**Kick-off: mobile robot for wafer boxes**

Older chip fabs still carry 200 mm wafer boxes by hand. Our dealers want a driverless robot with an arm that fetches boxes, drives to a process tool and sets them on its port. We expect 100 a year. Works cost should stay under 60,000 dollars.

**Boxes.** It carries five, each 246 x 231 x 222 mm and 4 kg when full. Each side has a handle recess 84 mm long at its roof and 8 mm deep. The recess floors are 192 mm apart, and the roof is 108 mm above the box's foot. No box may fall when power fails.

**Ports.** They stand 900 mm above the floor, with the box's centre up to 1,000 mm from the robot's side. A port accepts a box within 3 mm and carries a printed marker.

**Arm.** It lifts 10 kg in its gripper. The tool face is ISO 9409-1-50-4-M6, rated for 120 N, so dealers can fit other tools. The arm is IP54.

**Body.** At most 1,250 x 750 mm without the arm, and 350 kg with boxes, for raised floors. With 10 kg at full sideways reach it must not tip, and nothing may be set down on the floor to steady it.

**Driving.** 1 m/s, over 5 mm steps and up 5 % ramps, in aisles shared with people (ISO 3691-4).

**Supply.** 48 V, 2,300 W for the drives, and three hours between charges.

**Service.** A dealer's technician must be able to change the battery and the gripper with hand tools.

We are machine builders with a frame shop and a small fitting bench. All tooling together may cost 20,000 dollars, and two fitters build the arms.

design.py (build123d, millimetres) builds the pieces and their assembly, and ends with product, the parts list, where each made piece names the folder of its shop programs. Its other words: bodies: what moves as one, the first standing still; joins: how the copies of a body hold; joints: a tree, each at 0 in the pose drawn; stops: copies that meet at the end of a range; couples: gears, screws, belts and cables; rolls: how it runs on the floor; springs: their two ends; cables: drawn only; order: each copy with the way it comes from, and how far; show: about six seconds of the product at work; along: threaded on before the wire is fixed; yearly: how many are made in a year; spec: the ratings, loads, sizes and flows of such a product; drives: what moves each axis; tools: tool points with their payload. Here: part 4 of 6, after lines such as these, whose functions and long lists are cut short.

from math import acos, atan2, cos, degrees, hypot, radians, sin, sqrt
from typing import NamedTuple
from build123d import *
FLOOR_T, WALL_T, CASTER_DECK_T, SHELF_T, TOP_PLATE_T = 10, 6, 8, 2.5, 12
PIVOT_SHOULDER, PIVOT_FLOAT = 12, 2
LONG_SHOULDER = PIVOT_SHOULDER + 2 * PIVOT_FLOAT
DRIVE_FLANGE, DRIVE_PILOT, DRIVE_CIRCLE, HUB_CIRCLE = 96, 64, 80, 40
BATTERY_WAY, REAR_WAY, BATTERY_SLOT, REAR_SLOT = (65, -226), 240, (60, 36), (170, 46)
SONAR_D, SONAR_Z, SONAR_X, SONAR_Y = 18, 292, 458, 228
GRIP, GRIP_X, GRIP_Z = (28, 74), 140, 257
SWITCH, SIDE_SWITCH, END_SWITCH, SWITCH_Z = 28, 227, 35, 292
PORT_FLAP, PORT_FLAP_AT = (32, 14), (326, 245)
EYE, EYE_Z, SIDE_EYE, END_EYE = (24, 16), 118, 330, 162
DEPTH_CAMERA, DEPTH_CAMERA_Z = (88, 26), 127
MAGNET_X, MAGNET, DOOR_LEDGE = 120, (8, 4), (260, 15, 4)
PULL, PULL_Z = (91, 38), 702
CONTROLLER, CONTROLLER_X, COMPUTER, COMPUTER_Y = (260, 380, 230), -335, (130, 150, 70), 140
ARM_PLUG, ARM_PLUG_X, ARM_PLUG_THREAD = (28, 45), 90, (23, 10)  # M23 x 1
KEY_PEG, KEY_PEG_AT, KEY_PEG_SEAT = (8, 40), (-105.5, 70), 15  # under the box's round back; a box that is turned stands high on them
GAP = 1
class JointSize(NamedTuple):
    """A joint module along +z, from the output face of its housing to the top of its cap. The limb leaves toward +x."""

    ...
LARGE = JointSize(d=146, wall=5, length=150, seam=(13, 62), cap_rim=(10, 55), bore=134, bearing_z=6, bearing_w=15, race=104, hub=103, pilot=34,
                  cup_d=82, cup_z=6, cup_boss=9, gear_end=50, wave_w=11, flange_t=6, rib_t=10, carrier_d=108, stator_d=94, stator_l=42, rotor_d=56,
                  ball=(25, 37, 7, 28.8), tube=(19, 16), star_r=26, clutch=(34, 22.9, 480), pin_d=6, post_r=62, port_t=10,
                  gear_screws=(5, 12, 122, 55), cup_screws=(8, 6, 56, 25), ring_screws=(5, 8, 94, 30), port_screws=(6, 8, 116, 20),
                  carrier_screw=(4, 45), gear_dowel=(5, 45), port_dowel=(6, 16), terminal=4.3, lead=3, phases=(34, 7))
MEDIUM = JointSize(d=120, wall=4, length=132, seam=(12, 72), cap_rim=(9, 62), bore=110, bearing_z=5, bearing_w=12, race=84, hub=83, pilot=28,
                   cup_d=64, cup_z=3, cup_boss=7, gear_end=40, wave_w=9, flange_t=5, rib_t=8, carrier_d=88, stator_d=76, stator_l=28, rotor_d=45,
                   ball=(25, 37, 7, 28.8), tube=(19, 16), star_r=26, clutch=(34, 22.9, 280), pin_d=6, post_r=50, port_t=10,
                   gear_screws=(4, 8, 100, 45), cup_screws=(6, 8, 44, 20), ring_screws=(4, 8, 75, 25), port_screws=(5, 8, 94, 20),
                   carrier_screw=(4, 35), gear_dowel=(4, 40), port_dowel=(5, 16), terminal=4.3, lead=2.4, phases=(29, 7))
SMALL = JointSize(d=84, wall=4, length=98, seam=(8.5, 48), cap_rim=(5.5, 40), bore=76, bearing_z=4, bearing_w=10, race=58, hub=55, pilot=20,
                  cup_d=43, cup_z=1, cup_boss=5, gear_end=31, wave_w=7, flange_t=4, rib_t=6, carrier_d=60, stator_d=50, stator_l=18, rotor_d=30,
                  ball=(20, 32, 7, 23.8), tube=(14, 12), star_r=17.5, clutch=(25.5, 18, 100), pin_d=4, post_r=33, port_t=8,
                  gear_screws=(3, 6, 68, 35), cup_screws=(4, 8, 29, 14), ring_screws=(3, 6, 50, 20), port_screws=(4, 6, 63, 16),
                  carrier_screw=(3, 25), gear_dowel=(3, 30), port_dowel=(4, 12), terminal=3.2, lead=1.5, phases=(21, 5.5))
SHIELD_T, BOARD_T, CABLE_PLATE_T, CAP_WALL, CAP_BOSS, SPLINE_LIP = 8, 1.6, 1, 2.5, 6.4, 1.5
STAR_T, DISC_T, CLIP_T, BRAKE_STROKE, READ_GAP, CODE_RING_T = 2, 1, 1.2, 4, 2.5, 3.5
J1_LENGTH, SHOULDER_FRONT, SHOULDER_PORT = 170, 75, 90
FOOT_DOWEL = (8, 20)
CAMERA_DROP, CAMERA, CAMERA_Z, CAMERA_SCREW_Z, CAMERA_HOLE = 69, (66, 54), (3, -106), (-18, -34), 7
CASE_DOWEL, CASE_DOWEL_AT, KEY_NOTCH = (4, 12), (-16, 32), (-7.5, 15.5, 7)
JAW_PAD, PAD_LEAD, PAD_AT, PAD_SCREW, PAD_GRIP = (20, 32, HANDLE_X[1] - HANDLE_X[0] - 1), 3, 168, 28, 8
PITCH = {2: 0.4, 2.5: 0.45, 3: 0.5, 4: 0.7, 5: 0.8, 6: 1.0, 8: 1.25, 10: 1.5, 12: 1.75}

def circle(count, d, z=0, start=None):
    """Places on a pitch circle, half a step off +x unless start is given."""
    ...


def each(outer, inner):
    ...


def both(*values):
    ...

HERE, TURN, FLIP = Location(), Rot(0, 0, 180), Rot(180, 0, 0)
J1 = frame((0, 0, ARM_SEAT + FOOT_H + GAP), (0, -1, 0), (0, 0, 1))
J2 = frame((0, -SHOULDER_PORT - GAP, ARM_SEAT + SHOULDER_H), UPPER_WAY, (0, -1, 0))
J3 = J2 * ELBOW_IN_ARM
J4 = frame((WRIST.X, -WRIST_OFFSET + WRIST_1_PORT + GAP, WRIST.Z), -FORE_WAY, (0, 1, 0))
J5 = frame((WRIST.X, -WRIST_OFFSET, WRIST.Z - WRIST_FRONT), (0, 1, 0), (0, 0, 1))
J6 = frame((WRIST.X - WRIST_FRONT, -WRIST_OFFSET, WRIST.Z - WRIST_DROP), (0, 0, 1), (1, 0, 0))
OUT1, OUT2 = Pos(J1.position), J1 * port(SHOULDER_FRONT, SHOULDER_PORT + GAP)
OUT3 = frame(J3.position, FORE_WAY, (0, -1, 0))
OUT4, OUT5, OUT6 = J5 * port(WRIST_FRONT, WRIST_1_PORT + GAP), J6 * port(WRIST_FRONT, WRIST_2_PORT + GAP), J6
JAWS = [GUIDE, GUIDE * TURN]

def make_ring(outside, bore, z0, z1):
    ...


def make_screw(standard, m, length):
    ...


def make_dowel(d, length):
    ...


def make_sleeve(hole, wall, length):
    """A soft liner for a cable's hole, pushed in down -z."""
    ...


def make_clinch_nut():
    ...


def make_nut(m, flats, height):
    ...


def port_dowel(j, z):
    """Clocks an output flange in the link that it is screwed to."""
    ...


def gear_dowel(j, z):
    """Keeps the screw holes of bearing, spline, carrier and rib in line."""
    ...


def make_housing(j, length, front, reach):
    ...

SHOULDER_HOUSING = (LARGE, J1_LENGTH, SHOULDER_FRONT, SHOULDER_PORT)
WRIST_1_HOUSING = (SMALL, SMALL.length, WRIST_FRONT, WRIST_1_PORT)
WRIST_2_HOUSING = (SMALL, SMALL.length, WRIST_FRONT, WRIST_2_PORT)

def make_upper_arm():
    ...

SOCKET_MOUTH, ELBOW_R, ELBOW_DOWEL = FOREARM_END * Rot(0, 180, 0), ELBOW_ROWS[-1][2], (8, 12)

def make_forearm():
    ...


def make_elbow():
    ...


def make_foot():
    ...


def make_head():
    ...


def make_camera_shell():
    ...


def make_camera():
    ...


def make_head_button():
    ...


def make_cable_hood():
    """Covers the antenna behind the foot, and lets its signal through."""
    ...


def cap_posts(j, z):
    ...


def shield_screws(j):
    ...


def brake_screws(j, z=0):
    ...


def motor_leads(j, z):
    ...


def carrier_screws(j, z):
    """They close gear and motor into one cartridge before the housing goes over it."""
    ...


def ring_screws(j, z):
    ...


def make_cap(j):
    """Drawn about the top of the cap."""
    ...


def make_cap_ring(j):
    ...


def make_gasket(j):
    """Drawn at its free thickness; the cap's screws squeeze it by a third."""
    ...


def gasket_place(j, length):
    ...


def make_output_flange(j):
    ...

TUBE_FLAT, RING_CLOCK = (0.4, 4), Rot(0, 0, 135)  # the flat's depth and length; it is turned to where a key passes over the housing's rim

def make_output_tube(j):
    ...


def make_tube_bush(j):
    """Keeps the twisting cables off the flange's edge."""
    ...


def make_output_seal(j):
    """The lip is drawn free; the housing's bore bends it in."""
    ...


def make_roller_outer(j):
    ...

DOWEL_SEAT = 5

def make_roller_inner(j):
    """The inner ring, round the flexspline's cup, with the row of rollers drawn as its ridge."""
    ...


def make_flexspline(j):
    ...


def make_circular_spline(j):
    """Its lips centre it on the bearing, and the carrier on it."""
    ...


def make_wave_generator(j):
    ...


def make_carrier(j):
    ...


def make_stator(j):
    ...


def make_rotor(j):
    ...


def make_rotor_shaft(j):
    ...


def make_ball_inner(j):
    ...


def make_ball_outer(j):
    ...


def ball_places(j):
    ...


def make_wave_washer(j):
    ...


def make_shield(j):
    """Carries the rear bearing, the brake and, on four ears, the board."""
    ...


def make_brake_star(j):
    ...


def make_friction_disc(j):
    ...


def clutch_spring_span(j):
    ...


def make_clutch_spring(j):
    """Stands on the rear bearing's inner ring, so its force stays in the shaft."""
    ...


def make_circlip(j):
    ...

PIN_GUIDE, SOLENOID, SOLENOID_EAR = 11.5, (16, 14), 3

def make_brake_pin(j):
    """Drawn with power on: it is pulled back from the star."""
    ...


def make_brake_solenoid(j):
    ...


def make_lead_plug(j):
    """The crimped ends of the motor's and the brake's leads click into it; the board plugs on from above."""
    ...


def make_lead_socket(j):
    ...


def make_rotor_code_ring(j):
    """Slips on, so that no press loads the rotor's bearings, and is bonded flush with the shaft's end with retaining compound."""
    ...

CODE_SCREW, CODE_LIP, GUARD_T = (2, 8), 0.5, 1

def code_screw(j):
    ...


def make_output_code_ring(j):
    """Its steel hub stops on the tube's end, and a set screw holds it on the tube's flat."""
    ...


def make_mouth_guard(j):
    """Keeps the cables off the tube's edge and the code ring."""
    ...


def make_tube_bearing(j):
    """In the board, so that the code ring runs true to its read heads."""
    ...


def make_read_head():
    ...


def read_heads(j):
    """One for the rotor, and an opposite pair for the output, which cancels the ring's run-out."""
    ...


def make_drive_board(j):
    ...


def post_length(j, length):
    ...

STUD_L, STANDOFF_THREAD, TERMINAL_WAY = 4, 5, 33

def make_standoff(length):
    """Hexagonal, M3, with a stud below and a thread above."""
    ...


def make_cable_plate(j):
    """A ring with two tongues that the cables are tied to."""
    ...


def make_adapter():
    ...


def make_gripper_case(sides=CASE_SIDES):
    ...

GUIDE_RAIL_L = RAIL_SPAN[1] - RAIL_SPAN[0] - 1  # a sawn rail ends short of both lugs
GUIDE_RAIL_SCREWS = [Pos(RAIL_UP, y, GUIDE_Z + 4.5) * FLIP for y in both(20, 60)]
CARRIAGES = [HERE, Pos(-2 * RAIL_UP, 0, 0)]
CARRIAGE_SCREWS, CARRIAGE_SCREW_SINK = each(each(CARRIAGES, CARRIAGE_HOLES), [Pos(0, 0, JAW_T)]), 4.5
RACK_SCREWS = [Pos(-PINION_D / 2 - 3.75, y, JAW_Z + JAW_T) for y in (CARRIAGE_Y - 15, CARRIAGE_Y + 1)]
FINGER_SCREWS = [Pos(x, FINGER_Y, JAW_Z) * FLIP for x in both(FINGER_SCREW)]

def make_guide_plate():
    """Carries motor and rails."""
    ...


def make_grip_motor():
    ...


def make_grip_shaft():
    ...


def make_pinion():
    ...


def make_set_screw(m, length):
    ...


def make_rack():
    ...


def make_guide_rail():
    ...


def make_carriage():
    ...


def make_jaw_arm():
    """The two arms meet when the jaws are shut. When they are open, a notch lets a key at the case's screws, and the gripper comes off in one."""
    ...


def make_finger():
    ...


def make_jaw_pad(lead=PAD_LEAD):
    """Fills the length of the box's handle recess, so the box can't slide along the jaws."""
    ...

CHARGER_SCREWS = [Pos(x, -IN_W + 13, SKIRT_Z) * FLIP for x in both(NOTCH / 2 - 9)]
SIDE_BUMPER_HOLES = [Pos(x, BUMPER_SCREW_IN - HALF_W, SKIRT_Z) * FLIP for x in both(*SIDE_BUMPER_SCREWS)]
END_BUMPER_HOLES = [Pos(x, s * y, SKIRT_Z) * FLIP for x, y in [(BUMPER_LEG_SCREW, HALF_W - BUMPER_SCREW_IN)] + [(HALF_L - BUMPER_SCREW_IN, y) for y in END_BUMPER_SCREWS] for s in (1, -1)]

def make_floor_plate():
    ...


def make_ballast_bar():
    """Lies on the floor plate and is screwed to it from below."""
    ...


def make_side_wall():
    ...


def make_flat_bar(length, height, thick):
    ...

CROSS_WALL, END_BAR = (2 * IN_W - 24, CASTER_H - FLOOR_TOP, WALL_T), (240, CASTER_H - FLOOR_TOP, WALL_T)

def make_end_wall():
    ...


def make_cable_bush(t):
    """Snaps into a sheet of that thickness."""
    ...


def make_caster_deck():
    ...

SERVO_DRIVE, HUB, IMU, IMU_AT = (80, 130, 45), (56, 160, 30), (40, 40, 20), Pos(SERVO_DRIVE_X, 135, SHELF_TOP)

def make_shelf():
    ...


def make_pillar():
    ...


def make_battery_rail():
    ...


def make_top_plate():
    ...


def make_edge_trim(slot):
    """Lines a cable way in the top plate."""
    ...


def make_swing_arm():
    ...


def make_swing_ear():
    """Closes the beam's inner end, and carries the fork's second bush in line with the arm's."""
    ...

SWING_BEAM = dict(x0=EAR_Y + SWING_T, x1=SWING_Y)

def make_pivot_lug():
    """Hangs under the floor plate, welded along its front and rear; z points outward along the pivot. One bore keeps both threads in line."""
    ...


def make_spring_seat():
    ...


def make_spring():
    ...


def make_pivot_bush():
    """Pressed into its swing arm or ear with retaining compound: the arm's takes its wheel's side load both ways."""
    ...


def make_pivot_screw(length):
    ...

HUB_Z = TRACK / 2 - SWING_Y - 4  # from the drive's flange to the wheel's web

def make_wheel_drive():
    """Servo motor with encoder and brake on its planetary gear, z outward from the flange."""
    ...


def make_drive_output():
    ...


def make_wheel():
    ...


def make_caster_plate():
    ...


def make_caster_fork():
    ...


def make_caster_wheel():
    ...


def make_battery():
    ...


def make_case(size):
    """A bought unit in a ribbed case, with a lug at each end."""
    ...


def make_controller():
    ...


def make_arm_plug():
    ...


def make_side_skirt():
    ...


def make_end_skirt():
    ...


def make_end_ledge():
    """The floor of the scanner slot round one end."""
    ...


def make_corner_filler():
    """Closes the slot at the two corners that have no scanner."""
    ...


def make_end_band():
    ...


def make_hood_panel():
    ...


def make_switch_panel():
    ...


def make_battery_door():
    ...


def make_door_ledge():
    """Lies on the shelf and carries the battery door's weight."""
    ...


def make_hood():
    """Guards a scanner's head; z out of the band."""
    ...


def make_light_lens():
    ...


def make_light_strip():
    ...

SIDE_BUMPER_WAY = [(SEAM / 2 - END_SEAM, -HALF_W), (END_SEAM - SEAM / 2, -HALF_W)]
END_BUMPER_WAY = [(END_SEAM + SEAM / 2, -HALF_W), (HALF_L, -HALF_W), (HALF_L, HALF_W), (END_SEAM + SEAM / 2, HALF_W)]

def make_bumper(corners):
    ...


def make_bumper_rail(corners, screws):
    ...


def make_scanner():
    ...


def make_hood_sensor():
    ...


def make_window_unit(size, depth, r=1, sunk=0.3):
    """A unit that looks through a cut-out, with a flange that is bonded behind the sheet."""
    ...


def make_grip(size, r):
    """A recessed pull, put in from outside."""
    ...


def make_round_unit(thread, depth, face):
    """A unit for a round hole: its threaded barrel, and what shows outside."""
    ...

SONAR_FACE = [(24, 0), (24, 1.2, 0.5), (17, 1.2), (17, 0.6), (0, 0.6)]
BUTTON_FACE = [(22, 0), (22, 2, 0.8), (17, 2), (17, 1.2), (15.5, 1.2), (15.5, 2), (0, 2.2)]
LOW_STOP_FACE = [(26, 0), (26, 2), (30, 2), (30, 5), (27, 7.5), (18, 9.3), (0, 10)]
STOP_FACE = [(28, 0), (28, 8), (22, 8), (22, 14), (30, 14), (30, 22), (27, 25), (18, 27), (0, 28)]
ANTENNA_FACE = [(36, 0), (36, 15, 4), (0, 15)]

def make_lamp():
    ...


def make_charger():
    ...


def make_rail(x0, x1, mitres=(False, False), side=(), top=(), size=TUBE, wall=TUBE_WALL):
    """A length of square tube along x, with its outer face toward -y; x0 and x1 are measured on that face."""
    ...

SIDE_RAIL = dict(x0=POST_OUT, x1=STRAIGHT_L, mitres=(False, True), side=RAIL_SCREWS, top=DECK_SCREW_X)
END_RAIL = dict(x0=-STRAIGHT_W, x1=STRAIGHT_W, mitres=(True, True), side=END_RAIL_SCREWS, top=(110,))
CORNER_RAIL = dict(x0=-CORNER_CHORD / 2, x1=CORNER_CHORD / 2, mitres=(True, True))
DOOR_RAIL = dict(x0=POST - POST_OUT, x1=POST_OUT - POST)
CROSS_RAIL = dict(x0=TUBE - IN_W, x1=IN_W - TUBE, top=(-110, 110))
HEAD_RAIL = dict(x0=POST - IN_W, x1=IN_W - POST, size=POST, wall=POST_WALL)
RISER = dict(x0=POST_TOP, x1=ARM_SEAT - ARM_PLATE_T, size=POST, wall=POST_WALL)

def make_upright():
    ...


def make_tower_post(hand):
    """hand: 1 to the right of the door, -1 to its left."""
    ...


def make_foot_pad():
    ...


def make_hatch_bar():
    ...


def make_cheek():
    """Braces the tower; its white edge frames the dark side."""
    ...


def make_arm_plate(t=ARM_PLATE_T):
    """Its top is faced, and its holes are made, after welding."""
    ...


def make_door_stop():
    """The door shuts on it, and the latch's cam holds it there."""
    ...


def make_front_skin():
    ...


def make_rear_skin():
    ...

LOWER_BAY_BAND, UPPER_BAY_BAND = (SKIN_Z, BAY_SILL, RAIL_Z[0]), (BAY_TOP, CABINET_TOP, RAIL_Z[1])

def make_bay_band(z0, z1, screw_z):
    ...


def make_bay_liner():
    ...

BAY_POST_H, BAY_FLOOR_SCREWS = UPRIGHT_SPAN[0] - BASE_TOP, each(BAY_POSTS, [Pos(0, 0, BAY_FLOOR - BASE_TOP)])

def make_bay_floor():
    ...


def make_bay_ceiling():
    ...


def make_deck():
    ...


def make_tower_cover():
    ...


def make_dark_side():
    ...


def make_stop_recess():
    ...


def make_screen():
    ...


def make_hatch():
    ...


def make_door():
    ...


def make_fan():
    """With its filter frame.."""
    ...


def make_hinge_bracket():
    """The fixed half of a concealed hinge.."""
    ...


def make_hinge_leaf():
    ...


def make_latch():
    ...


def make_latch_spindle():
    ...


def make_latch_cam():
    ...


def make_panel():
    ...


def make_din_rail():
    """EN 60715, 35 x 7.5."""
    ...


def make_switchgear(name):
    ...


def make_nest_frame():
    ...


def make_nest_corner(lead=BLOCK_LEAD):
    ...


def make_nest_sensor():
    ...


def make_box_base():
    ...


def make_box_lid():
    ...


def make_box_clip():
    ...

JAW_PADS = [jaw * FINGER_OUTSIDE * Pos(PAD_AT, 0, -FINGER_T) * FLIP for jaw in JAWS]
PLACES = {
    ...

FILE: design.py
    "Guide rail": JAWS, "Carriage": each(JAWS, CARRIAGES), "Guide rail screw": each(JAWS, GUIDE_RAIL_SCREWS), "Rack": JAWS, "Jaw arm": JAWS, "Finger": JAWS, "Jaw pad": JAW_PADS,
    "Carriage screw": each(each(JAWS, CARRIAGE_SCREWS), [Pos(0, 0, -CARRIAGE_SCREW_SINK)]), "Rack screw": each(each(JAWS, RACK_SCREWS), [Pos(0, 0, -3.5)]),
    "Finger screw": each(each(JAWS, FINGER_SCREWS), [Pos(0, 0, -5.5)]),
    "Jaw pad screw": each(JAW_PADS, [Pos(u, 0, PAD_GRIP) for u in both(PAD_SCREW)]),
}

SIZE_NAME = {LARGE: "Large", MEDIUM: "Medium", SMALL: "Small"}
FIXED = ["carrier", "stator", "circular spline", "roller outer ring", "wave washer", "shield", "brake solenoid", "lead plug", "lead socket", "tube bearing"]
SPINNING = ["rotor shaft", "rotor", "wave generator", "circlip", "rotor code ring"]
DRIVEN = ["output flange", "tube bush", "output seal", "roller inner ring", "flexspline", "mouth guard"]


def joint_places(j, length):
    """A joint's copies in its own frame: those in the housing, on the rotor, on the output, and the brake's pin and star."""
    top = [Pos(0, 0, length)]
    fixed = {name: [HERE] for name in FIXED} | {
        "ball outer ring": ball_places(j), "gear screw": circle(*j.gear_screws[1:3], j.rib_end), "carrier screw": carrier_screws(j, j.seat),
        "gear dowel": [gear_dowel(j, j.bearing_end - DOWEL_SEAT)], "shield screw": shield_screws(j), "brake screw": brake_screws(j, SOLENOID_EAR),
        "lead sleeve": motor_leads(j, j.shield_top),
        "standoff": cap_posts(j, j.shield_top), "drive board": [Pos(0, 0, j.board_z)], "read head": read_heads(j),
        "post" if length == j.length else "long post": cap_posts(j, j.board_top),
        "cable plate": [Pos(0, 0, length - CAP_BOSS - CABLE_PLATE_T)], "gasket": [gasket_place(j, length)], "cap ring": top, "cap": top, "cap screw": cap_posts(j, length - 3.4)}
    spinning = {name: [HERE] for name in SPINNING} | {
        "clutch spring" if length == j.length else "soft clutch spring": [HERE], "ball inner ring": ball_places(j), "friction disc": [Pos(0, 0, z - DISC_T) for z in (j.star_z, j.clip_z)]}
    driven = {name: [HERE] for name in DRIVEN} | {
        "output tube": [RING_CLOCK], "output code ring": [RING_CLOCK], "code ring screw": [RING_CLOCK * code_screw(j)],
        "cup screw": circle(*j.cup_screws[1:3], j.cup_z + j.cup_boss, start=0), "ring screw": ring_screws(j, j.bearing_end),
        "port screw": circle(*j.port_screws[1:3], -GAP), "port dowel": [port_dowel(j, -GAP - j.port_t - j.port_dowel[1] / 2)]}
    return fixed, spinning, driven, {"brake pin": [HERE]}, {"brake star": [HERE]}


class Axle(NamedTuple):
    name: str
    size: JointSize
    housed: Location
    output: Location
    length: float
    housing_body: str
    output_body: str
    parts: dict  # each kind of piece: the names of its copies in this joint

ARM = [Axle("J1", LARGE, J1, OUT1, J1_LENGTH, "shoulder", "frame", {}), Axle("J2", LARGE, J2, OUT2, LARGE.length, "upper arm", "shoulder", {}),
       Axle("J3", MEDIUM, J3, OUT3, MEDIUM.length, "upper arm", "forearm", {}), Axle("J4", SMALL, J4, OUT4, SMALL.length, "forearm", "wrist 1", {}),
       Axle("J5", SMALL, J5, OUT5, SMALL.length, "wrist 1", "wrist 2", {}), Axle("J6", SMALL, J6, OUT6, SMALL.length, "wrist 2", "head", {})]
CARRIED = {}
for axle in ARM:
    bodies = (axle.housing_body, f"{axle.name} rotor", axle.output_body, f"{axle.name} brake", f"{axle.name} star")
    for body, at, kinds in zip(bodies, (axle.housed, axle.housed, axle.output, axle.housed, axle.housed), joint_places(axle.size, axle.length)):
        for kind, spots in kinds.items():
            name = f"{SIZE_NAME[axle.size]} {kind}"
            stood = PLACES.setdefault(name, [])
            plain = kind.replace("long ", "").replace("soft ", "")
            axle.parts[plain] = [f"{name}-{len(stood) + k + 1}" for k in range(len(spots))]
            CARRIED.setdefault(body, []).extend(axle.parts[plain])
            stood.extend(each([at], spots))


def placed(name, piece):
    return [place * piece for place in PLACES[name]]


if __name__ == "__main__":
    assembly = Compound(children=[
        *placed("Floor plate", make_floor_plate()),  # Floor plate
        *placed("Side wall", make_side_wall()),  # Side wall
        *placed("Cross wall", make_flat_bar(*CROSS_WALL)),  # Cross wall
        *placed("End bar", make_flat_bar(*END_BAR)),  # End bar
        *placed("Caster deck", make_caster_deck()),  # Caster deck
        *placed("End wall", make_end_wall()),  # End wall
        *placed("Shelf", make_shelf()),  # Shelf
        *placed("Pillar", make_pillar()),  # Pillar
        *placed("Battery rail", make_battery_rail()),  # Battery rail
        *placed("Ballast bar", make_ballast_bar()),  # Ballast bar
        *placed("Ballast screw", make_screw("ISO4762", 8, 25)),  # Ballast screw
        *placed("Swing arm", make_swing_arm()),  # Swing arm
        *placed("Swing beam", make_rail(**SWING_BEAM)),  # Swing beam
        *placed("Swing ear", make_swing_ear()),  # Swing ear
        *placed("Spring seat", make_spring_seat()),  # Spring seat
        *placed("Wall bush", make_cable_bush(WALL_T)),  # Wall bush
        *placed("Shelf bush", make_cable_bush(SHELF_T)),  # Shelf bush
        *placed("Top plate", make_top_plate()),  # Top plate
        *placed("Battery way trim", make_edge_trim(BATTERY_SLOT)),  # Battery way trim
        *placed("Rear way trim", make_edge_trim(REAR_SLOT)),  # Rear way trim
        *placed("Top plate screw", make_screw("ISO10642", 8, 25)),  # Top plate screw
        *placed("Spring", make_spring()),  # Spring
        *placed("Pivot bush", make_pivot_bush()),  # Pivot bush
        *placed("Pivot screw", make_pivot_screw(PIVOT_SHOULDER)),  # Pivot screw
        *placed("Long pivot screw", make_pivot_screw(LONG_SHOULDER)),  # Long pivot screw
        *placed("Pivot lug", make_pivot_lug()),  # Pivot lug
        *placed("Swing stop", make_screw("ISO4762", 8, 14)),  # Swing stop
        *placed("Stop nut", make_nut(8, 13, 6.8)),  # Stop nut
        *placed("Wheel drive", make_wheel_drive()),  # Wheel drive
        *placed("Drive output", make_drive_output()),  # Drive output
        *placed("Wheel", make_wheel()),  # Wheel
        *placed("Drive screw", make_screw("ISO4762", 6, 18)),  # Drive screw
        *placed("Wheel screw", make_screw("ISO4762", 6, 16)),  # Wheel screw
        *placed("Caster plate", make_caster_plate()),  # Caster plate
        *placed("Caster fork", make_caster_fork()),  # Caster fork
        *placed("Caster wheel", make_caster_wheel()),  # Caster wheel
        *placed("Caster screw", make_screw("ISO4762", 8, 12)),  # Caster screw
        *placed("Battery", make_battery()),  # Battery
        *placed("Battery screw", make_screw("ISO4762", 6, 14)),  # Battery screw
        *placed("Servo drive", make_case(SERVO_DRIVE)),  # Servo drive
        *placed("Sensor hub", make_case(HUB)),  # Sensor hub
        *placed("Inertial sensor", make_case(IMU)),  # Inertial sensor
        *placed("Computer", make_case(COMPUTER)),  # Computer
        *placed("Arm controller", make_controller()),  # Arm controller
        *placed("Arm plug", make_arm_plug()),  # Arm plug
        *placed("Shelf screw", make_screw("ISO4762", 4, 8)),  # Shelf screw
        *placed("Shelf nut", make_clinch_nut()),  # Shelf nut
        *placed("Computer screw", make_screw("ISO4762", 4, 12)),  # Computer screw
        *placed("Controller screw", make_screw("ISO4762", 6, 12)),  # Controller screw
        *placed("Scanner", make_scanner()),  # Scanner
        *placed("Scanner screw", make_screw("ISO4762", 5, 16)),  # Scanner screw
        *placed("Upright scanner", make_hood_sensor()),  # Upright scanner
        *placed("Charging block", make_charger()),  # Charging block
        *placed("Charging block screw", make_screw("ISO10642", 4, 20)),  # Charging block screw
        *placed("Side skirt", make_side_skirt()),  # Side skirt
        *placed("End skirt", make_end_skirt()),  # End skirt
        *placed("End band", make_end_band()),  # End band
        *placed("Hood panel", make_hood_panel()),  # Hood panel
        *placed("Switch panel", make_switch_panel()),  # Switch panel
        *placed("Battery door", make_battery_door()),  # Battery door
        *placed("Hood", make_hood()),  # Hood
        *placed("Door ledge", make_door_ledge()),  # Door ledge
        *placed("End ledge", make_end_ledge()),  # End ledge
        *placed("Corner filler", make_corner_filler()),  # Corner filler
        *placed("Skirt screw", make_screw("ISO7380", 3, 8)),  # Skirt screw
        *placed("Band screw", make_screw("ISO7380", 3, 8)),  # Band screw
        *placed("Door magnet", make_ring(MAGNET[0], 0, 0, MAGNET[1])),  # Door magnet
        *placed("Ledge magnet", make_ring(MAGNET[0], 0, 0, MAGNET[1])),  # Ledge magnet
        *placed("Light lens", make_light_lens()),  # Light lens
        *placed("Light strip", make_light_strip()),  # Light strip
        *placed("Side bumper", make_bumper(SIDE_BUMPER_WAY)),  # Side bumper
        *placed("Side bumper rail", make_bumper_rail(SIDE_BUMPER_WAY, SIDE_BUMPER_HOLES)),  # Side bumper rail
        *placed("End bumper", make_bumper(END_BUMPER_WAY)),  # End bumper
        *placed("End bumper rail", make_bumper_rail(END_BUMPER_WAY, END_BUMPER_HOLES)),  # End bumper rail
        *placed("Bumper screw", make_screw("ISO7380", 4, 12)),  # Bumper screw
        *placed("Range sensor", make_round_unit(SONAR_D, 18, SONAR_FACE)),  # Range sensor
        *placed("Range sensor nut", make_nut(SONAR_D, 22, 4)),  # Range sensor nut
        *placed("Floor sensor", make_window_unit(EYE, 20)),  # Floor sensor
        *placed("Depth camera", make_window_unit(DEPTH_CAMERA, 24, 12.5, 1.4)),  # Depth camera
        *placed("Infrared port", make_window_unit((SWITCH, SWITCH), 20)),  # Infrared port
        *placed("Service port", make_window_unit(PORT_FLAP, 20)),  # Service port
        *placed("Door grip", make_grip(GRIP, 6)),  # Door grip
        *placed("Low stop button", make_round_unit(22, 40, LOW_STOP_FACE)),  # Low stop button
        *placed("Stop button", make_round_unit(22, 40, STOP_FACE)),  # Stop button
        *placed("Lamp", make_lamp()),  # Lamp
        *placed("Antenna", make_round_unit(22, 20, ANTENNA_FACE)),  # Antenna
        *placed("Panel nut", make_nut(22, 26, 4)),  # Panel nut
        *placed("Foot pad", make_foot_pad()),  # Foot pad
        *placed("Right tower post", make_tower_post(1)),  # Right tower post
        *placed("Left tower post", make_tower_post(-1)),  # Left tower post
        *placed("Side rail", make_rail(**SIDE_RAIL)),  # Side rail
        *placed("End rail", make_rail(**END_RAIL)),  # End rail
        *placed("Corner rail", make_rail(**CORNER_RAIL)),  # Corner rail
        *placed("Cross rail", make_rail(**CROSS_RAIL)),  # Cross rail
        *placed("Door rail", make_rail(**DOOR_RAIL)),  # Door rail
        *placed("Head rail", make_rail(**HEAD_RAIL)),  # Head rail
        *placed("Riser", make_rail(**RISER)),  # Riser
        *placed("Upright", make_upright()),  # Upright
        *placed("Hatch bar", make_hatch_bar()),  # Hatch bar
        *placed("Cheek", make_cheek()),  # Cheek
        *placed("Arm plate", make_arm_plate()),  # Arm plate
        *placed("Door stop", make_door_stop()),  # Door stop
        *placed("Frame bolt", make_screw("ISO4762", 8, 16)),  # Frame bolt
        *placed("Front skin", make_front_skin()),  # Front skin
        *placed("Rear skin", make_rear_skin()),  # Rear skin
        *placed("Tower cover", make_tower_cover()),  # Tower cover
        *placed("Hatch", make_hatch()),  # Hatch
        *placed("Door", make_door()),  # Door
        *placed("Lower bay band", make_bay_band(*LOWER_BAY_BAND)),  # Lower bay band
        *placed("Upper bay band", make_bay_band(*UPPER_BAY_BAND)),  # Upper bay band
        *placed("Bay liner", make_bay_liner()),  # Bay liner
        *placed("Bay ceiling", make_bay_ceiling()),  # Bay ceiling
        *placed("Dark side", make_dark_side()),  # Dark side
        *placed("Bay floor", make_bay_floor()),  # Bay floor
        *placed("Bay floor post", make_standoff(BAY_POST_H)),  # Bay floor post
        *placed("Deck", make_deck()),  # Deck
        *placed("Skin screw", make_screw("ISO7380", 3, 6)),  # Skin screw
        *placed("Liner screw", make_screw("ISO7380", 3, 6)),  # Liner screw
        *placed("Dark side screw", make_screw("ISO7380", 3, 4)),  # Dark side screw
        *placed("Hatch screw", make_screw("ISO7380", 3, 6)),  # Hatch screw
        *placed("Deck screw", make_screw("ISO10642", 3, 12)),  # Deck screw
        *placed("Bay floor screw", make_screw("ISO10642", 3, 10)),  # Bay floor screw
        *placed("Ceiling screw", make_screw("ISO7380", 3, 6)),  # Ceiling screw
        *placed("Stop recess", make_stop_recess()),  # Stop recess
        *placed("Screen", make_screen()),  # Screen
        *placed("Button", make_round_unit(19, 32, BUTTON_FACE)),  # Button
        *placed("Button nut", make_nut(19, 22, 4)),  # Button nut
        *placed("Cable hood", make_cable_hood()),  # Cable hood
        *placed("Cable hood screw", make_screw("TAPPING", 3.9, 13)),  # Cable hood screw
        *placed("Hatch pull", make_grip(PULL, 4)),  # Hatch pull
        *placed("Fan", make_fan()),  # Fan
        *placed("Fan stud", make_ring(3, 0, 0, 12)),  # Fan stud
        *placed("Fan nut", make_nut(3, 5.5, 4)),  # Fan nut
        *placed("Hinge bracket", make_hinge_bracket()),  # Hinge bracket
        *placed("Hinge leaf", make_hinge_leaf()),  # Hinge leaf
        *placed("Hinge screw", make_screw("ISO4762", 3, 6)),  # Hinge screw
        *placed("Latch screw", make_screw("ISO7380", 4, 6)),  # Latch screw
        *placed("Latch", make_latch()),  # Latch
        *placed("Latch spindle", make_latch_spindle()),  # Latch spindle
        *placed("Latch cam", make_latch_cam()),  # Latch cam
        *placed("Cam screw", make_screw("ISO7380", 4, 8)),  # Cam screw
        *placed("Electrical panel", make_panel()),  # Electrical panel
        *placed("DIN rail", make_din_rail()),  # DIN rail
        *placed("DIN rail screw", make_screw("ISO7380", 4, 6)),  # DIN rail screw
        *placed("DIN rail nut", make_clinch_nut()),  # DIN rail nut
        *placed("Power fuses", make_switchgear("Power fuses")),  # Power fuses
        *placed("Isolator", make_switchgear("Isolator")),  # Isolator
        *placed("Precharge relay", make_switchgear("Precharge relay")),  # Precharge relay
        *placed("Contactor", make_switchgear("Contactor")),  # Contactor
        *placed("Converter", make_switchgear("Converter")),  # Converter
        *placed("Release switch", make_switchgear("Release switch")),  # Release switch
        *placed("Fuse block", make_switchgear("Fuse block")),  # Fuse block
        *placed("Safety controller", make_switchgear("Safety controller")),  # Safety controller
        *placed("Network switch", make_switchgear("Network switch")),  # Network switch
        *placed("Radio", make_switchgear("Radio")),  # Radio
        *placed("Nest frame", make_nest_frame()),  # Nest frame
        *placed("Nest corner", make_nest_corner()),  # Nest corner
        *placed("Key peg", make_dowel(*KEY_PEG)),  # Key peg
        *placed("Nest screw", make_screw("ISO10642", 5, 35)),  # Nest screw
        *placed("Nest sensor", make_nest_sensor()),  # Nest sensor
        *placed("Box base", make_box_base()),  # Box base
        *placed("Box lid", make_box_lid()),  # Box lid
        *placed("Box clip", make_box_clip()),  # Box clip
        *placed("Foot", make_foot()),  # Foot
        *placed("Foot bolt", make_screw("ISO4762", 10, 30)),  # Foot bolt
        *placed("Foot dowel", make_dowel(*FOOT_DOWEL)),  # Foot dowel
        *placed("Shoulder housing", make_housing(*SHOULDER_HOUSING)),  # Shoulder housing
        *placed("Upper arm", make_upper_arm()),  # Upper arm
        *placed("Elbow", make_elbow()),  # Elbow
        *placed("Forearm", make_forearm()),  # Forearm
        *placed("Elbow dowel", make_dowel(*ELBOW_DOWEL)),  # Elbow dowel
        *placed("Elbow screw", make_screw("ISO10642", 5, 12)),  # Elbow screw
        *placed("First wrist housing", make_housing(*WRIST_1_HOUSING)),  # First wrist housing
        *placed("Second wrist housing", make_housing(*WRIST_2_HOUSING)),  # Second wrist housing
        *placed("Tool head", make_head()),  # Tool head
        *placed("Head button", make_head_button()),  # Head button
        *placed("Camera shell", make_camera_shell()),  # Camera shell
        *placed("Camera", make_camera()),  # Camera
        *placed("Camera sleeve", make_sleeve(CAMERA_HOLE, 0.5, 16.5)),  # Camera sleeve
        *placed("Tool sleeve", make_sleeve(SMALL.tube[0], 1, 12)),  # Tool sleeve
        *placed("Camera screw", make_screw("ISO4762", 3, 12)),  # Camera screw
        *placed("Gripper adapter", make_adapter()),  # Gripper adapter
        *placed("Gripper case", make_gripper_case()),  # Gripper case
        *placed("Guide plate", make_guide_plate()),  # Guide plate
        *placed("Jaw arm", make_jaw_arm()),  # Jaw arm
        *placed("Finger", make_finger()),  # Finger
        *placed("Jaw pad", make_jaw_pad()),  # Jaw pad
        *placed("Adapter screw", make_screw("ISO4762", 6, 16)),  # Adapter screw
        *placed("Tool dowel", make_dowel(6, 14)),  # Tool dowel
        *placed("Case screw", make_screw("ISO4762", 4, 70)),  # Case screw
        *placed("Case dowel", make_dowel(*CASE_DOWEL)),  # Case dowel
        *placed("Grip motor", make_grip_motor()),  # Grip motor
        *placed("Grip motor shaft", make_grip_shaft()),  # Grip motor shaft
        *placed("Pinion", make_pinion()),  # Pinion
        *placed("Pinion screw", make_set_screw(3, 4)),  # Pinion screw
        *placed("Rack", make_rack()),  # Rack
        *placed("Guide rail", make_guide_rail()),  # Guide rail
        *placed("Carriage", make_carriage()),  # Carriage
        *placed("Grip motor screw", make_screw("ISO4762", 3, 10)),  # Grip motor screw
        *placed("Guide rail screw", make_screw("ISO4762", 4, 8)),  # Guide rail screw
        *placed("Carriage screw", make_screw("ISO4762", 3, 10)),  # Carriage screw
        *placed("Rack screw", make_screw("ISO4762", 3, 16)),  # Rack screw
        *placed("Finger screw", make_screw("ISO4762", 5, 16)),  # Finger screw
        *placed("Jaw pad screw", make_screw("ISO4762", 4, 16)),  # Jaw pad screw
        *placed("Large carrier", make_carrier(LARGE)),  # Large carrier
        *placed("Large stator", make_stator(LARGE)),  # Large stator
        *placed("Large rotor", make_rotor(LARGE)),  # Large rotor
        *placed("Large rotor shaft", make_rotor_shaft(LARGE)),  # Large rotor shaft
        *placed("Large ball inner ring", make_ball_inner(LARGE)),  # Large ball inner ring
        *placed("Large ball outer ring", make_ball_outer(LARGE)),  # Large ball outer ring
        *placed("Large wave washer", make_wave_washer(LARGE)),  # Large wave washer
        *placed("Large wave generator", make_wave_generator(LARGE)),  # Large wave generator
        *placed("Large flexspline", make_flexspline(LARGE)),  # Large flexspline
        *placed("Large circular spline", make_circular_spline(LARGE)),  # Large circular spline
        *placed("Large roller outer ring", make_roller_outer(LARGE)),  # Large roller outer ring
        *placed("Large roller inner ring", make_roller_inner(LARGE)),  # Large roller inner ring
        *placed("Large output flange", make_output_flange(LARGE)),  # Large output flange
        *placed("Large output tube", make_output_tube(LARGE)),  # Large output tube
        *placed("Large tube bush", make_tube_bush(LARGE)),  # Large tube bush
        *placed("Large output seal", make_output_seal(LARGE)),  # Large output seal
        *placed("Large shield", make_shield(LARGE)),  # Large shield
        *placed("Large lead sleeve", make_sleeve(LARGE.lead + 1, 0.25, SHIELD_T + 2)),  # Large lead sleeve
        *placed("Large lead plug", make_lead_plug(LARGE)),  # Large lead plug
        *placed("Large lead socket", make_lead_socket(LARGE)),  # Large lead socket
        *placed("Large brake star", make_brake_star(LARGE)),  # Large brake star
        *placed("Large friction disc", make_friction_disc(LARGE)),  # Large friction disc
        *placed("Large clutch spring", make_clutch_spring(LARGE)),  # Large clutch spring
        *placed("Large circlip", make_circlip(LARGE)),  # Large circlip
        *placed("Large brake solenoid", make_brake_solenoid(LARGE)),  # Large brake solenoid
        *placed("Large brake pin", make_brake_pin(LARGE)),  # Large brake pin
        *placed("Large rotor code ring", make_rotor_code_ring(LARGE)),  # Large rotor code ring
        *placed("Large output code ring", make_output_code_ring(LARGE)),  # Large output code ring
        *placed("Large code ring screw", make_set_screw(*CODE_SCREW)),  # Large code ring screw
        *placed("Large mouth guard", make_mouth_guard(LARGE)),  # Large mouth guard
        *placed("Large tube bearing", make_tube_bearing(LARGE)),  # Large tube bearing
        *placed("Large read head", make_read_head()),  # Large read head
        *placed("Large drive board", make_drive_board(LARGE)),  # Large drive board
        *placed("Large standoff", make_standoff(LARGE.standoff)),  # Large standoff
        *placed("Large post", make_standoff(post_length(LARGE, LARGE.length))),  # Large post
        *placed("Large cable plate", make_cable_plate(LARGE)),  # Large cable plate
        *placed("Large gasket", make_gasket(LARGE)),  # Large gasket
        *placed("Large cap ring", make_cap_ring(LARGE)),  # Large cap ring
        *placed("Large cap", make_cap(LARGE)),  # Large cap
        *placed("Large gear screw", make_screw("ISO4762", *LARGE.gear_screws[::3])),  # Large gear screw
        *placed("Large cup screw", make_screw("ISO4762", *LARGE.cup_screws[::3])),  # Large cup screw
        *placed("Large ring screw", make_screw("ISO4762", *LARGE.ring_screws[::3])),  # Large ring screw
        *placed("Large carrier screw", make_screw("ISO10642", *LARGE.carrier_screw)),  # Large carrier screw
        *placed("Large gear dowel", make_dowel(*LARGE.gear_dowel)),  # Large gear dowel
        *placed("Large port dowel", make_dowel(*LARGE.port_dowel)),  # Large port dowel
        *placed("Large port screw", make_screw("ISO4762", *LARGE.port_screws[::3])),  # Large port screw
        *placed("Large shield screw", make_screw("ISO4762", 2.5, 14)),  # Large shield screw
        *placed("Large brake screw", make_screw("ISO4762", 2.5, 8)),  # Large brake screw
        *placed("Large cap screw", make_screw("ISO4762", 3, 8)),  # Large cap screw
        *placed("Medium carrier", make_carrier(MEDIUM)),  # Medium carrier
        *placed("Medium stator", make_stator(MEDIUM)),  # Medium stator
        *placed("Medium rotor", make_rotor(MEDIUM)),  # Medium rotor
        *placed("Medium rotor shaft", make_rotor_shaft(MEDIUM)),  # Medium rotor shaft
        *placed("Medium ball inner ring", make_ball_inner(MEDIUM)),  # Medium ball inner ring
        *placed("Medium ball outer ring", make_ball_outer(MEDIUM)),  # Medium ball outer ring
        *placed("Medium wave washer", make_wave_washer(MEDIUM)),  # Medium wave washer
        *placed("Medium wave generator", make_wave_generator(MEDIUM)),  # Medium wave generator
        *placed("Medium flexspline", make_flexspline(MEDIUM)),  # Medium flexspline
        *placed("Medium circular spline", make_circular_spline(MEDIUM)),  # Medium circular spline
        *placed("Medium roller outer ring", make_roller_outer(MEDIUM)),  # Medium roller outer ring
        *placed("Medium roller inner ring", make_roller_inner(MEDIUM)),  # Medium roller inner ring
        *placed("Medium output flange", make_output_flange(MEDIUM)),  # Medium output flange
        *placed("Medium output tube", make_output_tube(MEDIUM)),  # Medium output tube
        *placed("Medium tube bush", make_tube_bush(MEDIUM)),  # Medium tube bush
        *placed("Medium output seal", make_output_seal(MEDIUM)),  # Medium output seal
        *placed("Medium shield", make_shield(MEDIUM)),  # Medium shield
        *placed("Medium lead sleeve", make_sleeve(MEDIUM.lead + 1, 0.25, SHIELD_T + 2)),  # Medium lead sleeve
        *placed("Medium lead plug", make_lead_plug(MEDIUM)),  # Medium lead plug
        *placed("Medium lead socket", make_lead_socket(MEDIUM)),  # Medium lead socket
        *placed("Medium brake star", make_brake_star(MEDIUM)),  # Medium brake star
        *placed("Medium friction disc", make_friction_disc(MEDIUM)),  # Medium friction disc
        *placed("Medium clutch spring", make_clutch_spring(MEDIUM)),  # Medium clutch spring
        *placed("Medium circlip", make_circlip(MEDIUM)),  # Medium circlip
        *placed("Medium brake solenoid", make_brake_solenoid(MEDIUM)),  # Medium brake solenoid
        *placed("Medium brake pin", make_brake_pin(MEDIUM)),  # Medium brake pin
        *placed("Medium rotor code ring", make_rotor_code_ring(MEDIUM)),  # Medium rotor code ring
        *placed("Medium output code ring", make_output_code_ring(MEDIUM)),  # Medium output code ring
        *placed("Medium code ring screw", make_set_screw(*CODE_SCREW)),  # Medium code ring screw
        *placed("Medium mouth guard", make_mouth_guard(MEDIUM)),  # Medium mouth guard
        *placed("Medium tube bearing", make_tube_bearing(MEDIUM)),  # Medium tube bearing
        *placed("Medium read head", make_read_head()),  # Medium read head
        *placed("Medium drive board", make_drive_board(MEDIUM)),  # Medium drive board
        *placed("Medium standoff", make_standoff(MEDIUM.standoff)),  # Medium standoff
        *placed("Medium post", make_standoff(post_length(MEDIUM, MEDIUM.length))),  # Medium post
        *placed("Medium cable plate", make_cable_plate(MEDIUM)),  # Medium cable plate
        *placed("Medium gasket", make_gasket(MEDIUM)),  # Medium gasket
        *placed("Medium cap ring", make_cap_ring(MEDIUM)),  # Medium cap ring
        *placed("Medium cap", make_cap(MEDIUM)),  # Medium cap
        *placed("Medium gear screw", make_screw("ISO4762", *MEDIUM.gear_screws[::3])),  # Medium gear screw
        *placed("Medium cup screw", make_screw("ISO4762", *MEDIUM.cup_screws[::3])),  # Medium cup screw
        *placed("Medium ring screw", make_screw("ISO4762", *MEDIUM.ring_screws[::3])),  # Medium ring screw
        *placed("Medium carrier screw", make_screw("ISO10642", *MEDIUM.carrier_screw)),  # Medium carrier screw
        *placed("Medium gear dowel", make_dowel(*MEDIUM.gear_dowel)),  # Medium gear dowel
        *placed("Medium port dowel", make_dowel(*MEDIUM.port_dowel)),  # Medium port dowel
        *placed("Medium port screw", make_screw("ISO4762", *MEDIUM.port_screws[::3])),  # Medium port screw
        *placed("Medium shield screw", make_screw("ISO4762", 2.5, 14)),  # Medium shield screw
        *placed("Medium brake screw", make_screw("ISO4762", 2.5, 8)),  # Medium brake screw
        *placed("Medium cap screw", make_screw("ISO4762", 3, 8)),  # Medium cap screw
        *placed("Small carrier", make_carrier(SMALL)),  # Small carrier
        *placed("Small stator", make_stator(SMALL)),  # Small stator
        *placed("Small rotor", make_rotor(SMALL)),  # Small rotor
        *placed("Small rotor shaft", make_rotor_shaft(SMALL)),  # Small rotor shaft
        *placed("Small ball inner ring", make_ball_inner(SMALL)),  # Small ball inner ring
        *placed("Small ball outer ring", make_ball_outer(SMALL)),  # Small ball outer ring
        *placed("Small wave washer", make_wave_washer(SMALL)),  # Small wave washer
        *placed("Small wave generator", make_wave_generator(SMALL)),  # Small wave generator
        *placed("Small flexspline", make_flexspline(SMALL)),  # Small flexspline
        *placed("Small circular spline", make_circular_spline(SMALL)),  # Small circular spline
        *placed("Small roller outer ring", make_roller_outer(SMALL)),  # Small roller outer ring
        *placed("Small roller inner ring", make_roller_inner(SMALL)),  # Small roller inner ring
        *placed("Small output flange", make_output_flange(SMALL)),  # Small output flange
        *placed("Small output tube", make_output_tube(SMALL)),  # Small output tube
        *placed("Small tube bush", make_tube_bush(SMALL)),  # Small tube bush
        *placed("Small output seal", make_output_seal(SMALL)),  # Small output seal
        *placed("Small shield", make_shield(SMALL)),  # Small shield
        *placed("Small lead sleeve", make_sleeve(SMALL.lead + 1, 0.25, SHIELD_T + 2)),  # Small lead sleeve
        *placed("Small lead plug", make_lead_plug(SMALL)),  # Small lead plug
        *placed("Small lead socket", make_lead_socket(SMALL)),  # Small lead socket

        *placed("Small brake star", make_brake_star(SMALL)),  # Small brake star
        *placed("Small friction disc", make_friction_disc(SMALL)),  # Small friction disc
        *placed("Small clutch spring", make_clutch_spring(SMALL)),  # Small clutch spring
        *placed("Small circlip", make_circlip(SMALL)),  # Small circlip
        *placed("Small brake solenoid", make_brake_solenoid(SMALL)),  # Small brake solenoid
        *placed("Small brake pin", make_brake_pin(SMALL)),  # Small brake pin
        *placed("Small rotor code ring", make_rotor_code_ring(SMALL)),  # Small rotor code ring
        *placed("Small output code ring", make_output_code_ring(SMALL)),  # Small output code ring
        *placed("Small code ring screw", make_set_screw(*CODE_SCREW)),  # Small code ring screw
        *placed("Small mouth guard", make_mouth_guard(SMALL)),  # Small mouth guard
        *placed("Small tube bearing", make_tube_bearing(SMALL)),  # Small tube bearing
        *placed("Small read head", make_read_head()),  # Small read head
        *placed("Small drive board", make_drive_board(SMALL)),  # Small drive board
        *placed("Small standoff", make_standoff(SMALL.standoff)),  # Small standoff
        *placed("Small post", make_standoff(post_length(SMALL, SMALL.length))),  # Small post
        *placed("Small cable plate", make_cable_plate(SMALL)),  # Small cable plate
        *placed("Small gasket", make_gasket(SMALL)),  # Small gasket
        *placed("Small cap ring", make_cap_ring(SMALL)),  # Small cap ring
        *placed("Small cap", make_cap(SMALL)),  # Small cap
        *placed("Small gear screw", make_screw("ISO4762", *SMALL.gear_screws[::3])),  # Small gear screw
        *placed("Small cup screw", make_screw("ISO4762", *SMALL.cup_screws[::3])),  # Small cup screw
        *placed("Small ring screw", make_screw("ISO4762", *SMALL.ring_screws[::3])),  # Small ring screw
        *placed("Small carrier screw", make_screw("ISO10642", *SMALL.carrier_screw)),  # Small carrier screw
        *placed("Small gear dowel", make_dowel(*SMALL.gear_dowel)),  # Small gear dowel
        *placed("Small port dowel", make_dowel(*SMALL.port_dowel)),  # Small port dowel
        *placed("Small port screw", make_screw("ISO4762", *SMALL.port_screws[::3])),  # Small port screw
        *placed("Small shield screw", make_screw("ISO4762", 2.5, 14)),  # Small shield screw
        *placed("Small brake screw", make_screw("ISO4762", 2.5, 8)),  # Small brake screw
        *placed("Small cap screw", make_screw("ISO4762", 3, 8)),  # Small cap screw
        *placed("Large long post", make_standoff(post_length(LARGE, J1_LENGTH))),  # Large long post
        *placed("Large soft clutch spring", make_clutch_spring(LARGE)),  # Large soft clutch spring
    ])


# ================================================================ what each piece is
STEEL, SHEET, ACETAL = "mild steel S235", "steel DC01", "acetal (POM)"
ALU, ALU_SHEET, CAST = "aluminium 6061-T6", "aluminium 5052-H32", "aluminium A356"
WHITE, GREY, DARK, CHASSIS, ANODISED = "#f3f3f3 paint", "#7b7d7e paint", "#353535 paint", "#454545 paint", "#6c6e70 anodised aluminium"
BLACK_STEEL, NEST_BLACK, RED = "blackened steel", "#383838 plastic", "#d81e1e plastic"
WHEEL_DRIVE = "servo motor 48 V 400 W 1.27 N m with encoder, brake and planetary gearbox 20:1"
CASTER, HINGE, LATCH_UNIT = "swivel castor 75 x 28, 150 kg", "concealed hinge, weld-on leaf", "quarter-turn latch with detent"
WAFER_BOX, BRAKE = "wafer box 200 mm with 25 wafers", "brake solenoid 48 V 2 W with spring-loaded pin"
SIDE_EDGE, END_EDGE = (f"safety edge 26 mm, EPDM, 8k2 ohm, on its aluminium rail, {shape}" for shape in ("straight", "bent to a U"))
GRIP_MOTOR, RACK_SET, LINEAR_GUIDE = "servo actuator 48 x 34 x 46, 48 V 20 W 1.6 N m, with spur gearbox, encoder, brake and CAN drive", "rack set module 1, pinion 16 teeth, two racks", f"linear guide MGN9H, {GUIDE_RAIL_L:g} long, two blocks"
# gear size, ratio, motor; grams of circular spline, flexspline, wave generator, outer ring, inner ring, stator, rotor
# Cups and wave generators are the catalogue's. The gear's maker supplies each with spline and bearing cut to this arm's flange, as for other arms built in series.
CATALOGUE = {LARGE: (32, 120, "94 x 42, 48 V 870 W 3.45 N m", (820, 260, 290, 610, 480, 1030, 300)),
             MEDIUM: (25, 120, "76 x 28, 48 V 660 W 1.75 N m", (450, 125, 140, 345, 280, 440, 130)),
             SMALL: (17, 120, "50 x 18, 48 V 190 W 0.5 N m", (170, 45, 45, 130, 115, 125, 28))}


def made(folder, material, finish):
    return {"folder": folder, "material": material, "finish": finish}


def standard(name, finish):
    return {"bought": name, "finish": finish}


def unit(name, finish, grams, threads=None):
    return {"bought": name, "finish": finish, "grams": grams} | ({"threads": threads} if threads else {})


def point(place, x=0, y=0, z=0):
    return [round(v, 3) for v in (place * Pos(x, y, z)).position]


def way(place, x=0, y=0, z=1):
    return [round(v, 5) for v in ((place * Pos(x, y, z)).position - place.position).normalized()]


def male(d, z0, z1, pitch=None):
    return [{"male": True, "d": d, "pitch": pitch or PITCH[d], "from": [0, 0, z0], "to": [0, 0, z1]}]


def female(d, places, depth, pitch=None):
    return [{"male": False, "d": d, "pitch": pitch or PITCH[d], "from": point(p), "to": point(p, z=-depth)} for p in places]


def panel_thread(d, pitch):
    return female(d, [Pos(0, 0, 4)], 4, pitch)


def sleeve(d, grams):
    return unit(f"silicone sleeve {d:g} mm, cut to length", "white rubber", grams) | {"material": "silicone"}


def brass_standoff(length):
    return unit(f"hexagon standoff M3 x {length:g}, male and female", "brass", round(0.15 * length, 1), male(3, 0, -STUD_L - BOARD_T) + female(3, [Pos(0, 0, length)], STANDOFF_THREAD))


def wave_spring(j, force):
    low, high = clutch_spring_span(j)
    return unit(f"nested wave spring {j.ball[3]} mm, {high - low + 1.4:.1f} free, {force} N at {high - low:.1f}", "stainless steel", 3)


def joint_pieces(j):
    size, ratio, motor, grams = CATALOGUE[j]
    gear, roller = f"strain wave gear set size {size}, {ratio}:1", f"crossed roller bearing {j.ring_bore} x {j.bore} x {j.bearing_w}, sealed, with mounting holes"
    motor, ball = f"frameless motor {motor}", f"BEARING {6800 + j.ball[0] // 5}"
    own = lambda kind, material, finish: made(f"{SIZE_NAME[j].lower()}_{kind}", material, finish)
    screw = lambda m, length: standard(f"ISO4762 M{m}x{length}", BLACK_STEEL)
    dowel = lambda d, length: standard(f"ISO2338 {d}x{length}", "steel")
    m, count, d, _ = j.gear_screws
    ring_threads = female(m, circle(count, d, j.bearing_end), j.bearing_w) + female(j.carrier_screw[0], carrier_screws(j, j.bearing_end), j.bearing_w)
    kinds = {
        "carrier": own("carrier", ALU, "aluminium"), "rotor shaft": own("rotor_shaft", "steel C45", "steel"), "shield": own("shield", ALU, "aluminium"),
        "output flange": own("output_flange", ALU, "aluminium"), "output tube": own("output_tube", "stainless steel 304", "stainless steel"),
        "brake star": own("brake_star", "stainless steel 304", "stainless steel"), "cable plate": own("cable_plate", "stainless steel 304", "stainless steel"),
        "friction disc": own("friction_disc", "phosphor bronze", "bronze"),
        "drive board": own("drive_board", "FR4", "green"), "gasket": own("gasket", "foam", "#f3f3f3 plastic"),
        "cap ring": own("cap_ring", "PA12", WHITE), "cap": own("cap", "PA12", GREY),
        "circular spline": unit(gear, "steel", grams[0]), "flexspline": unit(gear, "steel", grams[1]), "wave generator": unit(gear, "steel", grams[2]),
        "roller outer ring": unit(roller, "steel", grams[3], ring_threads), "roller inner ring": unit(roller, "steel", grams[4]),
        "stator": unit(motor, "copper", grams[5]), "rotor": unit(motor, "steel", grams[6]),
        "ball inner ring": standard(ball, "steel"), "ball outer ring": standard(ball, "steel"),
        "wave washer": unit(f"wave washer for a {j.ball[1]} mm bearing", "steel", 1),
        "output seal": unit(f"lip seal {j.bore} mm, NBR", "black rubber", 6) | {"material": "rubber NBR"},
        "brake solenoid": unit(BRAKE, "#2a4a9a plastic", 3.5 * j.pin_d - 4), "brake pin": unit(BRAKE, "steel", round(0.075 * j.pin_d ** 2, 1)),
        "clutch spring": wave_spring(j, j.clutch[2]),
        "circlip": unit(f"retaining clip DIN 471 {j.shaft_end} x {CLIP_T}", BLACK_STEEL, 1.8),
        "tube bush": unit(f"flanged plastic bush {j.tube[0] - 3} x {j.tube[0] - 1} x 4", "#505050 plastic", 0.4),
        "mouth guard": unit(f"flanged plastic bush {j.tube[1] - 1} x {j.tube[1]} x 5", "#505050 plastic", 0.3),
        "tube bearing": unit(f"flanged polymer plain bearing {j.tube[0]} x {j.tube[0] + 3} x 3", "#d8d8d0 plastic", 0.5),
        "rotor code ring": unit("magnetic ring for incremental encoder, steel hub", BLACK_STEEL, 8),
        "output code ring": unit("magnetic ring for absolute encoder, 19 bit, steel hub", BLACK_STEEL, 15, female(CODE_SCREW[0], [code_screw(j)], CODE_SCREW[1] - TUBE_FLAT[0])),
        "code ring screw": standard("ISO4026 M{}x{}".format(*CODE_SCREW), BLACK_STEEL),
        "lead plug": unit("keyed plug for 3 power and 2 signal contacts, 30 A", "#e8c21a plastic", 2), "lead socket": unit("board socket for 3 power and 2 signal contacts, 30 A", "#e8c21a plastic", 1),
        "lead sleeve": sleeve(j.lead + 1, round(0.02 * j.lead, 2)), "read head": unit("encoder read head 3.3 V", "black plastic", 0.2),
        "standoff": brass_standoff(j.standoff), "post": brass_standoff(post_length(j, j.length)),
        "gear screw": screw(*j.gear_screws[::3]), "cup screw": screw(*j.cup_screws[::3]), "ring screw": screw(*j.ring_screws[::3]), "port screw": screw(*j.port_screws[::3]),
        "carrier screw": standard("ISO10642 M{}x{}".format(*j.carrier_screw), BLACK_STEEL), "gear dowel": dowel(*j.gear_dowel), "port dowel": dowel(*j.port_dowel),
        "shield screw": screw(2.5, 14), "brake screw": screw(2.5, 8), "cap screw": screw(3, 8)}
    return {f"{SIZE_NAME[j]} {kind}": entry for kind, entry in kinds.items()}


PIECES = {
    "Floor plate": made("floor_plate", STEEL, CHASSIS),
    "Side wall": made("side_wall", STEEL, CHASSIS),
    "Cross wall": made("cross_wall", STEEL, CHASSIS),
    "End bar": made("end_bar", STEEL, CHASSIS),
    "Caster deck": made("caster_deck", STEEL, CHASSIS),
    "End wall": made("end_wall", STEEL, CHASSIS),
    "Shelf": made("shelf", STEEL, CHASSIS),
    "Pillar": made("pillar", STEEL, CHASSIS),
    "Battery rail": made("battery_rail", STEEL, CHASSIS),
    "Ballast bar": made("ballast_bar", STEEL, CHASSIS),
    "Ballast screw": standard("ISO4762 M8x25", BLACK_STEEL),
    "Swing arm": made("swing_arm", STEEL, CHASSIS),
    "Swing beam": made("swing_beam", STEEL, CHASSIS),
    "Swing ear": made("swing_ear", STEEL, CHASSIS),
    "Spring seat": made("spring_seat", STEEL, CHASSIS),
    "Wall bush": unit(f"snap bush 32 mm for {WALL_T} mm", "black plastic", 2) | {"material": "PA6"},
    "Shelf bush": unit(f"snap bush 32 mm for {SHELF_T} mm", "black plastic", 2) | {"material": "PA6"},
    "Top plate": made("top_plate", ALU, "aluminium"),
    "Battery way trim": unit("self-adhesive edge trim, PVC, cut to length", "black plastic", 4),
    "Rear way trim": unit("self-adhesive edge trim, PVC, cut to length", "black plastic", 10),
    "Top plate screw": standard("ISO10642 M8x25", BLACK_STEEL),
    "Spring": made("spring", "spring steel", BLACK_STEEL),
    "Pivot bush": unit("flanged plain bearing 16 x 18 x 12", "bronze", 8),
    "Pivot screw": unit(f"shoulder screw ISO 7379 16 x {PIVOT_SHOULDER} M12", BLACK_STEEL, 70, male(12, 0, -18)),
    "Long pivot screw": unit(f"shoulder screw ISO 7379 16 x {LONG_SHOULDER} M12", BLACK_STEEL, 77, male(12, 0, -18)),
    "Pivot lug": made("pivot_lug", STEEL, CHASSIS),
    "Swing stop": standard("ISO4762 M8x14", BLACK_STEEL),
    "Stop nut": standard("ISO4032 M8", "steel"),
    "Wheel drive": unit(WHEEL_DRIVE, "black paint", 3900, female(6, circle(4, DRIVE_CIRCLE), 9)),
    "Drive output": unit(WHEEL_DRIVE, "steel", 600, female(6, circle(4, HUB_CIRCLE, HUB_Z), 9.5)),
    "Wheel": unit("drive wheel 140 x 40, antistatic polyurethane on aluminium, 250 kg", "#3a3a3a rubber", 700),
    "Drive screw": standard("ISO4762 M6x18", BLACK_STEEL),
    "Wheel screw": standard("ISO4762 M6x16", BLACK_STEEL),
    "Caster plate": unit(CASTER, "zinc steel", 520),
    "Caster fork": unit(CASTER, "zinc steel", 380),
    "Caster wheel": unit(CASTER, "#3a3a3a rubber", 200),
    "Caster screw": standard("ISO4762 M8x12", BLACK_STEEL),
    "Battery": unit("LiFePO4 battery 48 V 40 Ah, 80 A, with protection board, thermistor and CAN charge meter", "#24507a paint", 20000),
    "Battery screw": standard("ISO4762 M6x14", BLACK_STEEL),
    "Servo drive": unit("servo drive 48 V 30 A peak, with 24 V logic supply, safe torque off and brake output", "black paint", 500),
    "Sensor hub": unit("Ethernet sensor hub 24 V 4 A, 24 ports with safe inputs and USB", "#e8c21a plastic", 380),
    "Inertial sensor": unit("inertial sensor 24 V 1 W", "#c8642a paint", 60),
    "Computer": unit("fanless navigation computer 24 V 40 W", "aluminium", 1900),
    "Arm controller": unit("robot arm controller 48 V DC 1500 W peak, with 24 V logic supply and safe stop, 16 inputs, 16 outputs", "#55585c paint", 13500,
                           [{"male": True, "d": ARM_PLUG_THREAD[0], "pitch": 1, "from": [ARM_PLUG_X, 0, CONTROLLER[2]], "to": [ARM_PLUG_X, 0, CONTROLLER[2] + ARM_PLUG_THREAD[1]]}]),
    "Arm plug": unit("keyed circular plug M23 for 2 power and 2 signal contacts, 40 A", "zinc steel", 90, female(ARM_PLUG_THREAD[0], [Pos(0, 0, ARM_PLUG_THREAD[1])], ARM_PLUG_THREAD[1], 1)),
    "Shelf screw": standard("ISO4762 M4x8", BLACK_STEEL),
    "Shelf nut": standard("CLINCH M4", "zinc steel"),
    "Computer screw": standard("ISO4762 M4x12", BLACK_STEEL),
    "Controller screw": standard("ISO4762 M6x12", BLACK_STEEL),
    "Scanner": unit("safety laser scanner 275 degrees 24 V 4 W", "#2a2d2c plastic", 670),
    "Scanner screw": standard("ISO4762 M5x16", BLACK_STEEL),
    "Upright scanner": unit("laser scanner 24 V 3 W on its foot", "#3c3c3c plastic", 330),
    "Charging block": unit("charging contact block 60 V 30 A with blocking diode", "black plastic", 90, female(4, each(CHARGER_SCREWS, [Pos(0, 0, -FLOOR_T)]), 12)),
    "Charging block screw": standard("ISO10642 M4x20", BLACK_STEEL),
    "Side skirt": made("side_skirt", SHEET, WHITE),
    "End skirt": made("end_skirt", SHEET, WHITE),
    "End band": made("end_band", SHEET, WHITE),
    "Hood panel": made("hood_panel", SHEET, WHITE),
    "Switch panel": made("switch_panel", SHEET, WHITE),
    "Battery door": made("battery_door", SHEET, WHITE),
    "Hood": made("hood", STEEL, WHITE),
    "Door ledge": made("door_ledge", STEEL, WHITE),
    "End ledge": made("end_ledge", SHEET, WHITE),
    "Corner filler": made("corner_filler", "PA12", WHITE),
    "Skirt screw": standard("ISO7380 M3x8", BLACK_STEEL),
    "Band screw": standard("ISO7380 M3x8", BLACK_STEEL),
    "Door magnet": standard("MAGNET 8x4", "steel"),
    "Ledge magnet": standard("MAGNET 8x4", "steel"),
    "Light lens": made("light_lens", "resin", "#19e6e6 plastic"),
    "Light strip": unit("LED strip in silicone, 24 V 2 W", "white plastic", 8),
    "Side bumper": unit(SIDE_EDGE, "#2c2c2c rubber", 200),
    "Side bumper rail": unit(SIDE_EDGE, "aluminium", 280),
    "End bumper": unit(END_EDGE, "#2c2c2c rubber", 250),
    "End bumper rail": unit(END_EDGE, "aluminium", 330),
    "Bumper screw": standard("ISO7380 M4x12", BLACK_STEEL),
    "Range sensor": unit("ultrasonic sensor M18 24 V 0.5 W", "black plastic", 15, male(SONAR_D, 0, -14, 1)),
    "Range sensor nut": unit("sensor nut M18 x 1", "black plastic", 2, panel_thread(SONAR_D, 1)),
    "Floor sensor": unit("time-of-flight sensor 24 V 0.5 W", "#262626 plastic", 12),
    "Depth camera": unit("depth camera 5 V 2 W, USB", "#2c2c2c plastic", 75),
    "Infrared port": unit("optical hand-over sensor 24 V 1 W", "#262626 plastic", 25),
    "Service port": unit("USB socket with flap", "white plastic", 10),
    "Door grip": unit("recessed grip 28 x 74", "#606060 plastic", 10),
    "Low stop button": unit("flat stop button 22 mm, two channels, 24 V 3 A", RED, 45, male(22, 0, -14, 1)),
    "Stop button": unit("mushroom stop button 22 mm, two channels, 24 V 3 A", RED, 55, male(22, 0, -14, 1)),
    "Lamp": unit("LED dome lamp 74 mm 24 V 3 W", "#10f5a5 plastic", 90, male(22, 0, -14, 1)),
    "Antenna": unit("puck antenna 2.4 and 5 GHz, M22", "black plastic", 30, male(22, 0, -14, 1)),
    "Panel nut": unit("panel nut M22 x 1", "black plastic", 2, panel_thread(22, 1)),
    "Foot pad": made("foot_pad", STEEL, WHITE),
    "Right tower post": made("right_tower_post", STEEL, WHITE),
    "Left tower post": made("left_tower_post", STEEL, WHITE),
    "Side rail": made("side_rail", STEEL, WHITE),
    "End rail": made("end_rail", STEEL, WHITE),
    "Corner rail": made("corner_rail", STEEL, WHITE),
    "Cross rail": made("cross_rail", STEEL, WHITE),
    "Door rail": made("door_rail", STEEL, WHITE),
    "Head rail": made("head_rail", STEEL, WHITE),
    "Riser": made("riser", STEEL, WHITE),
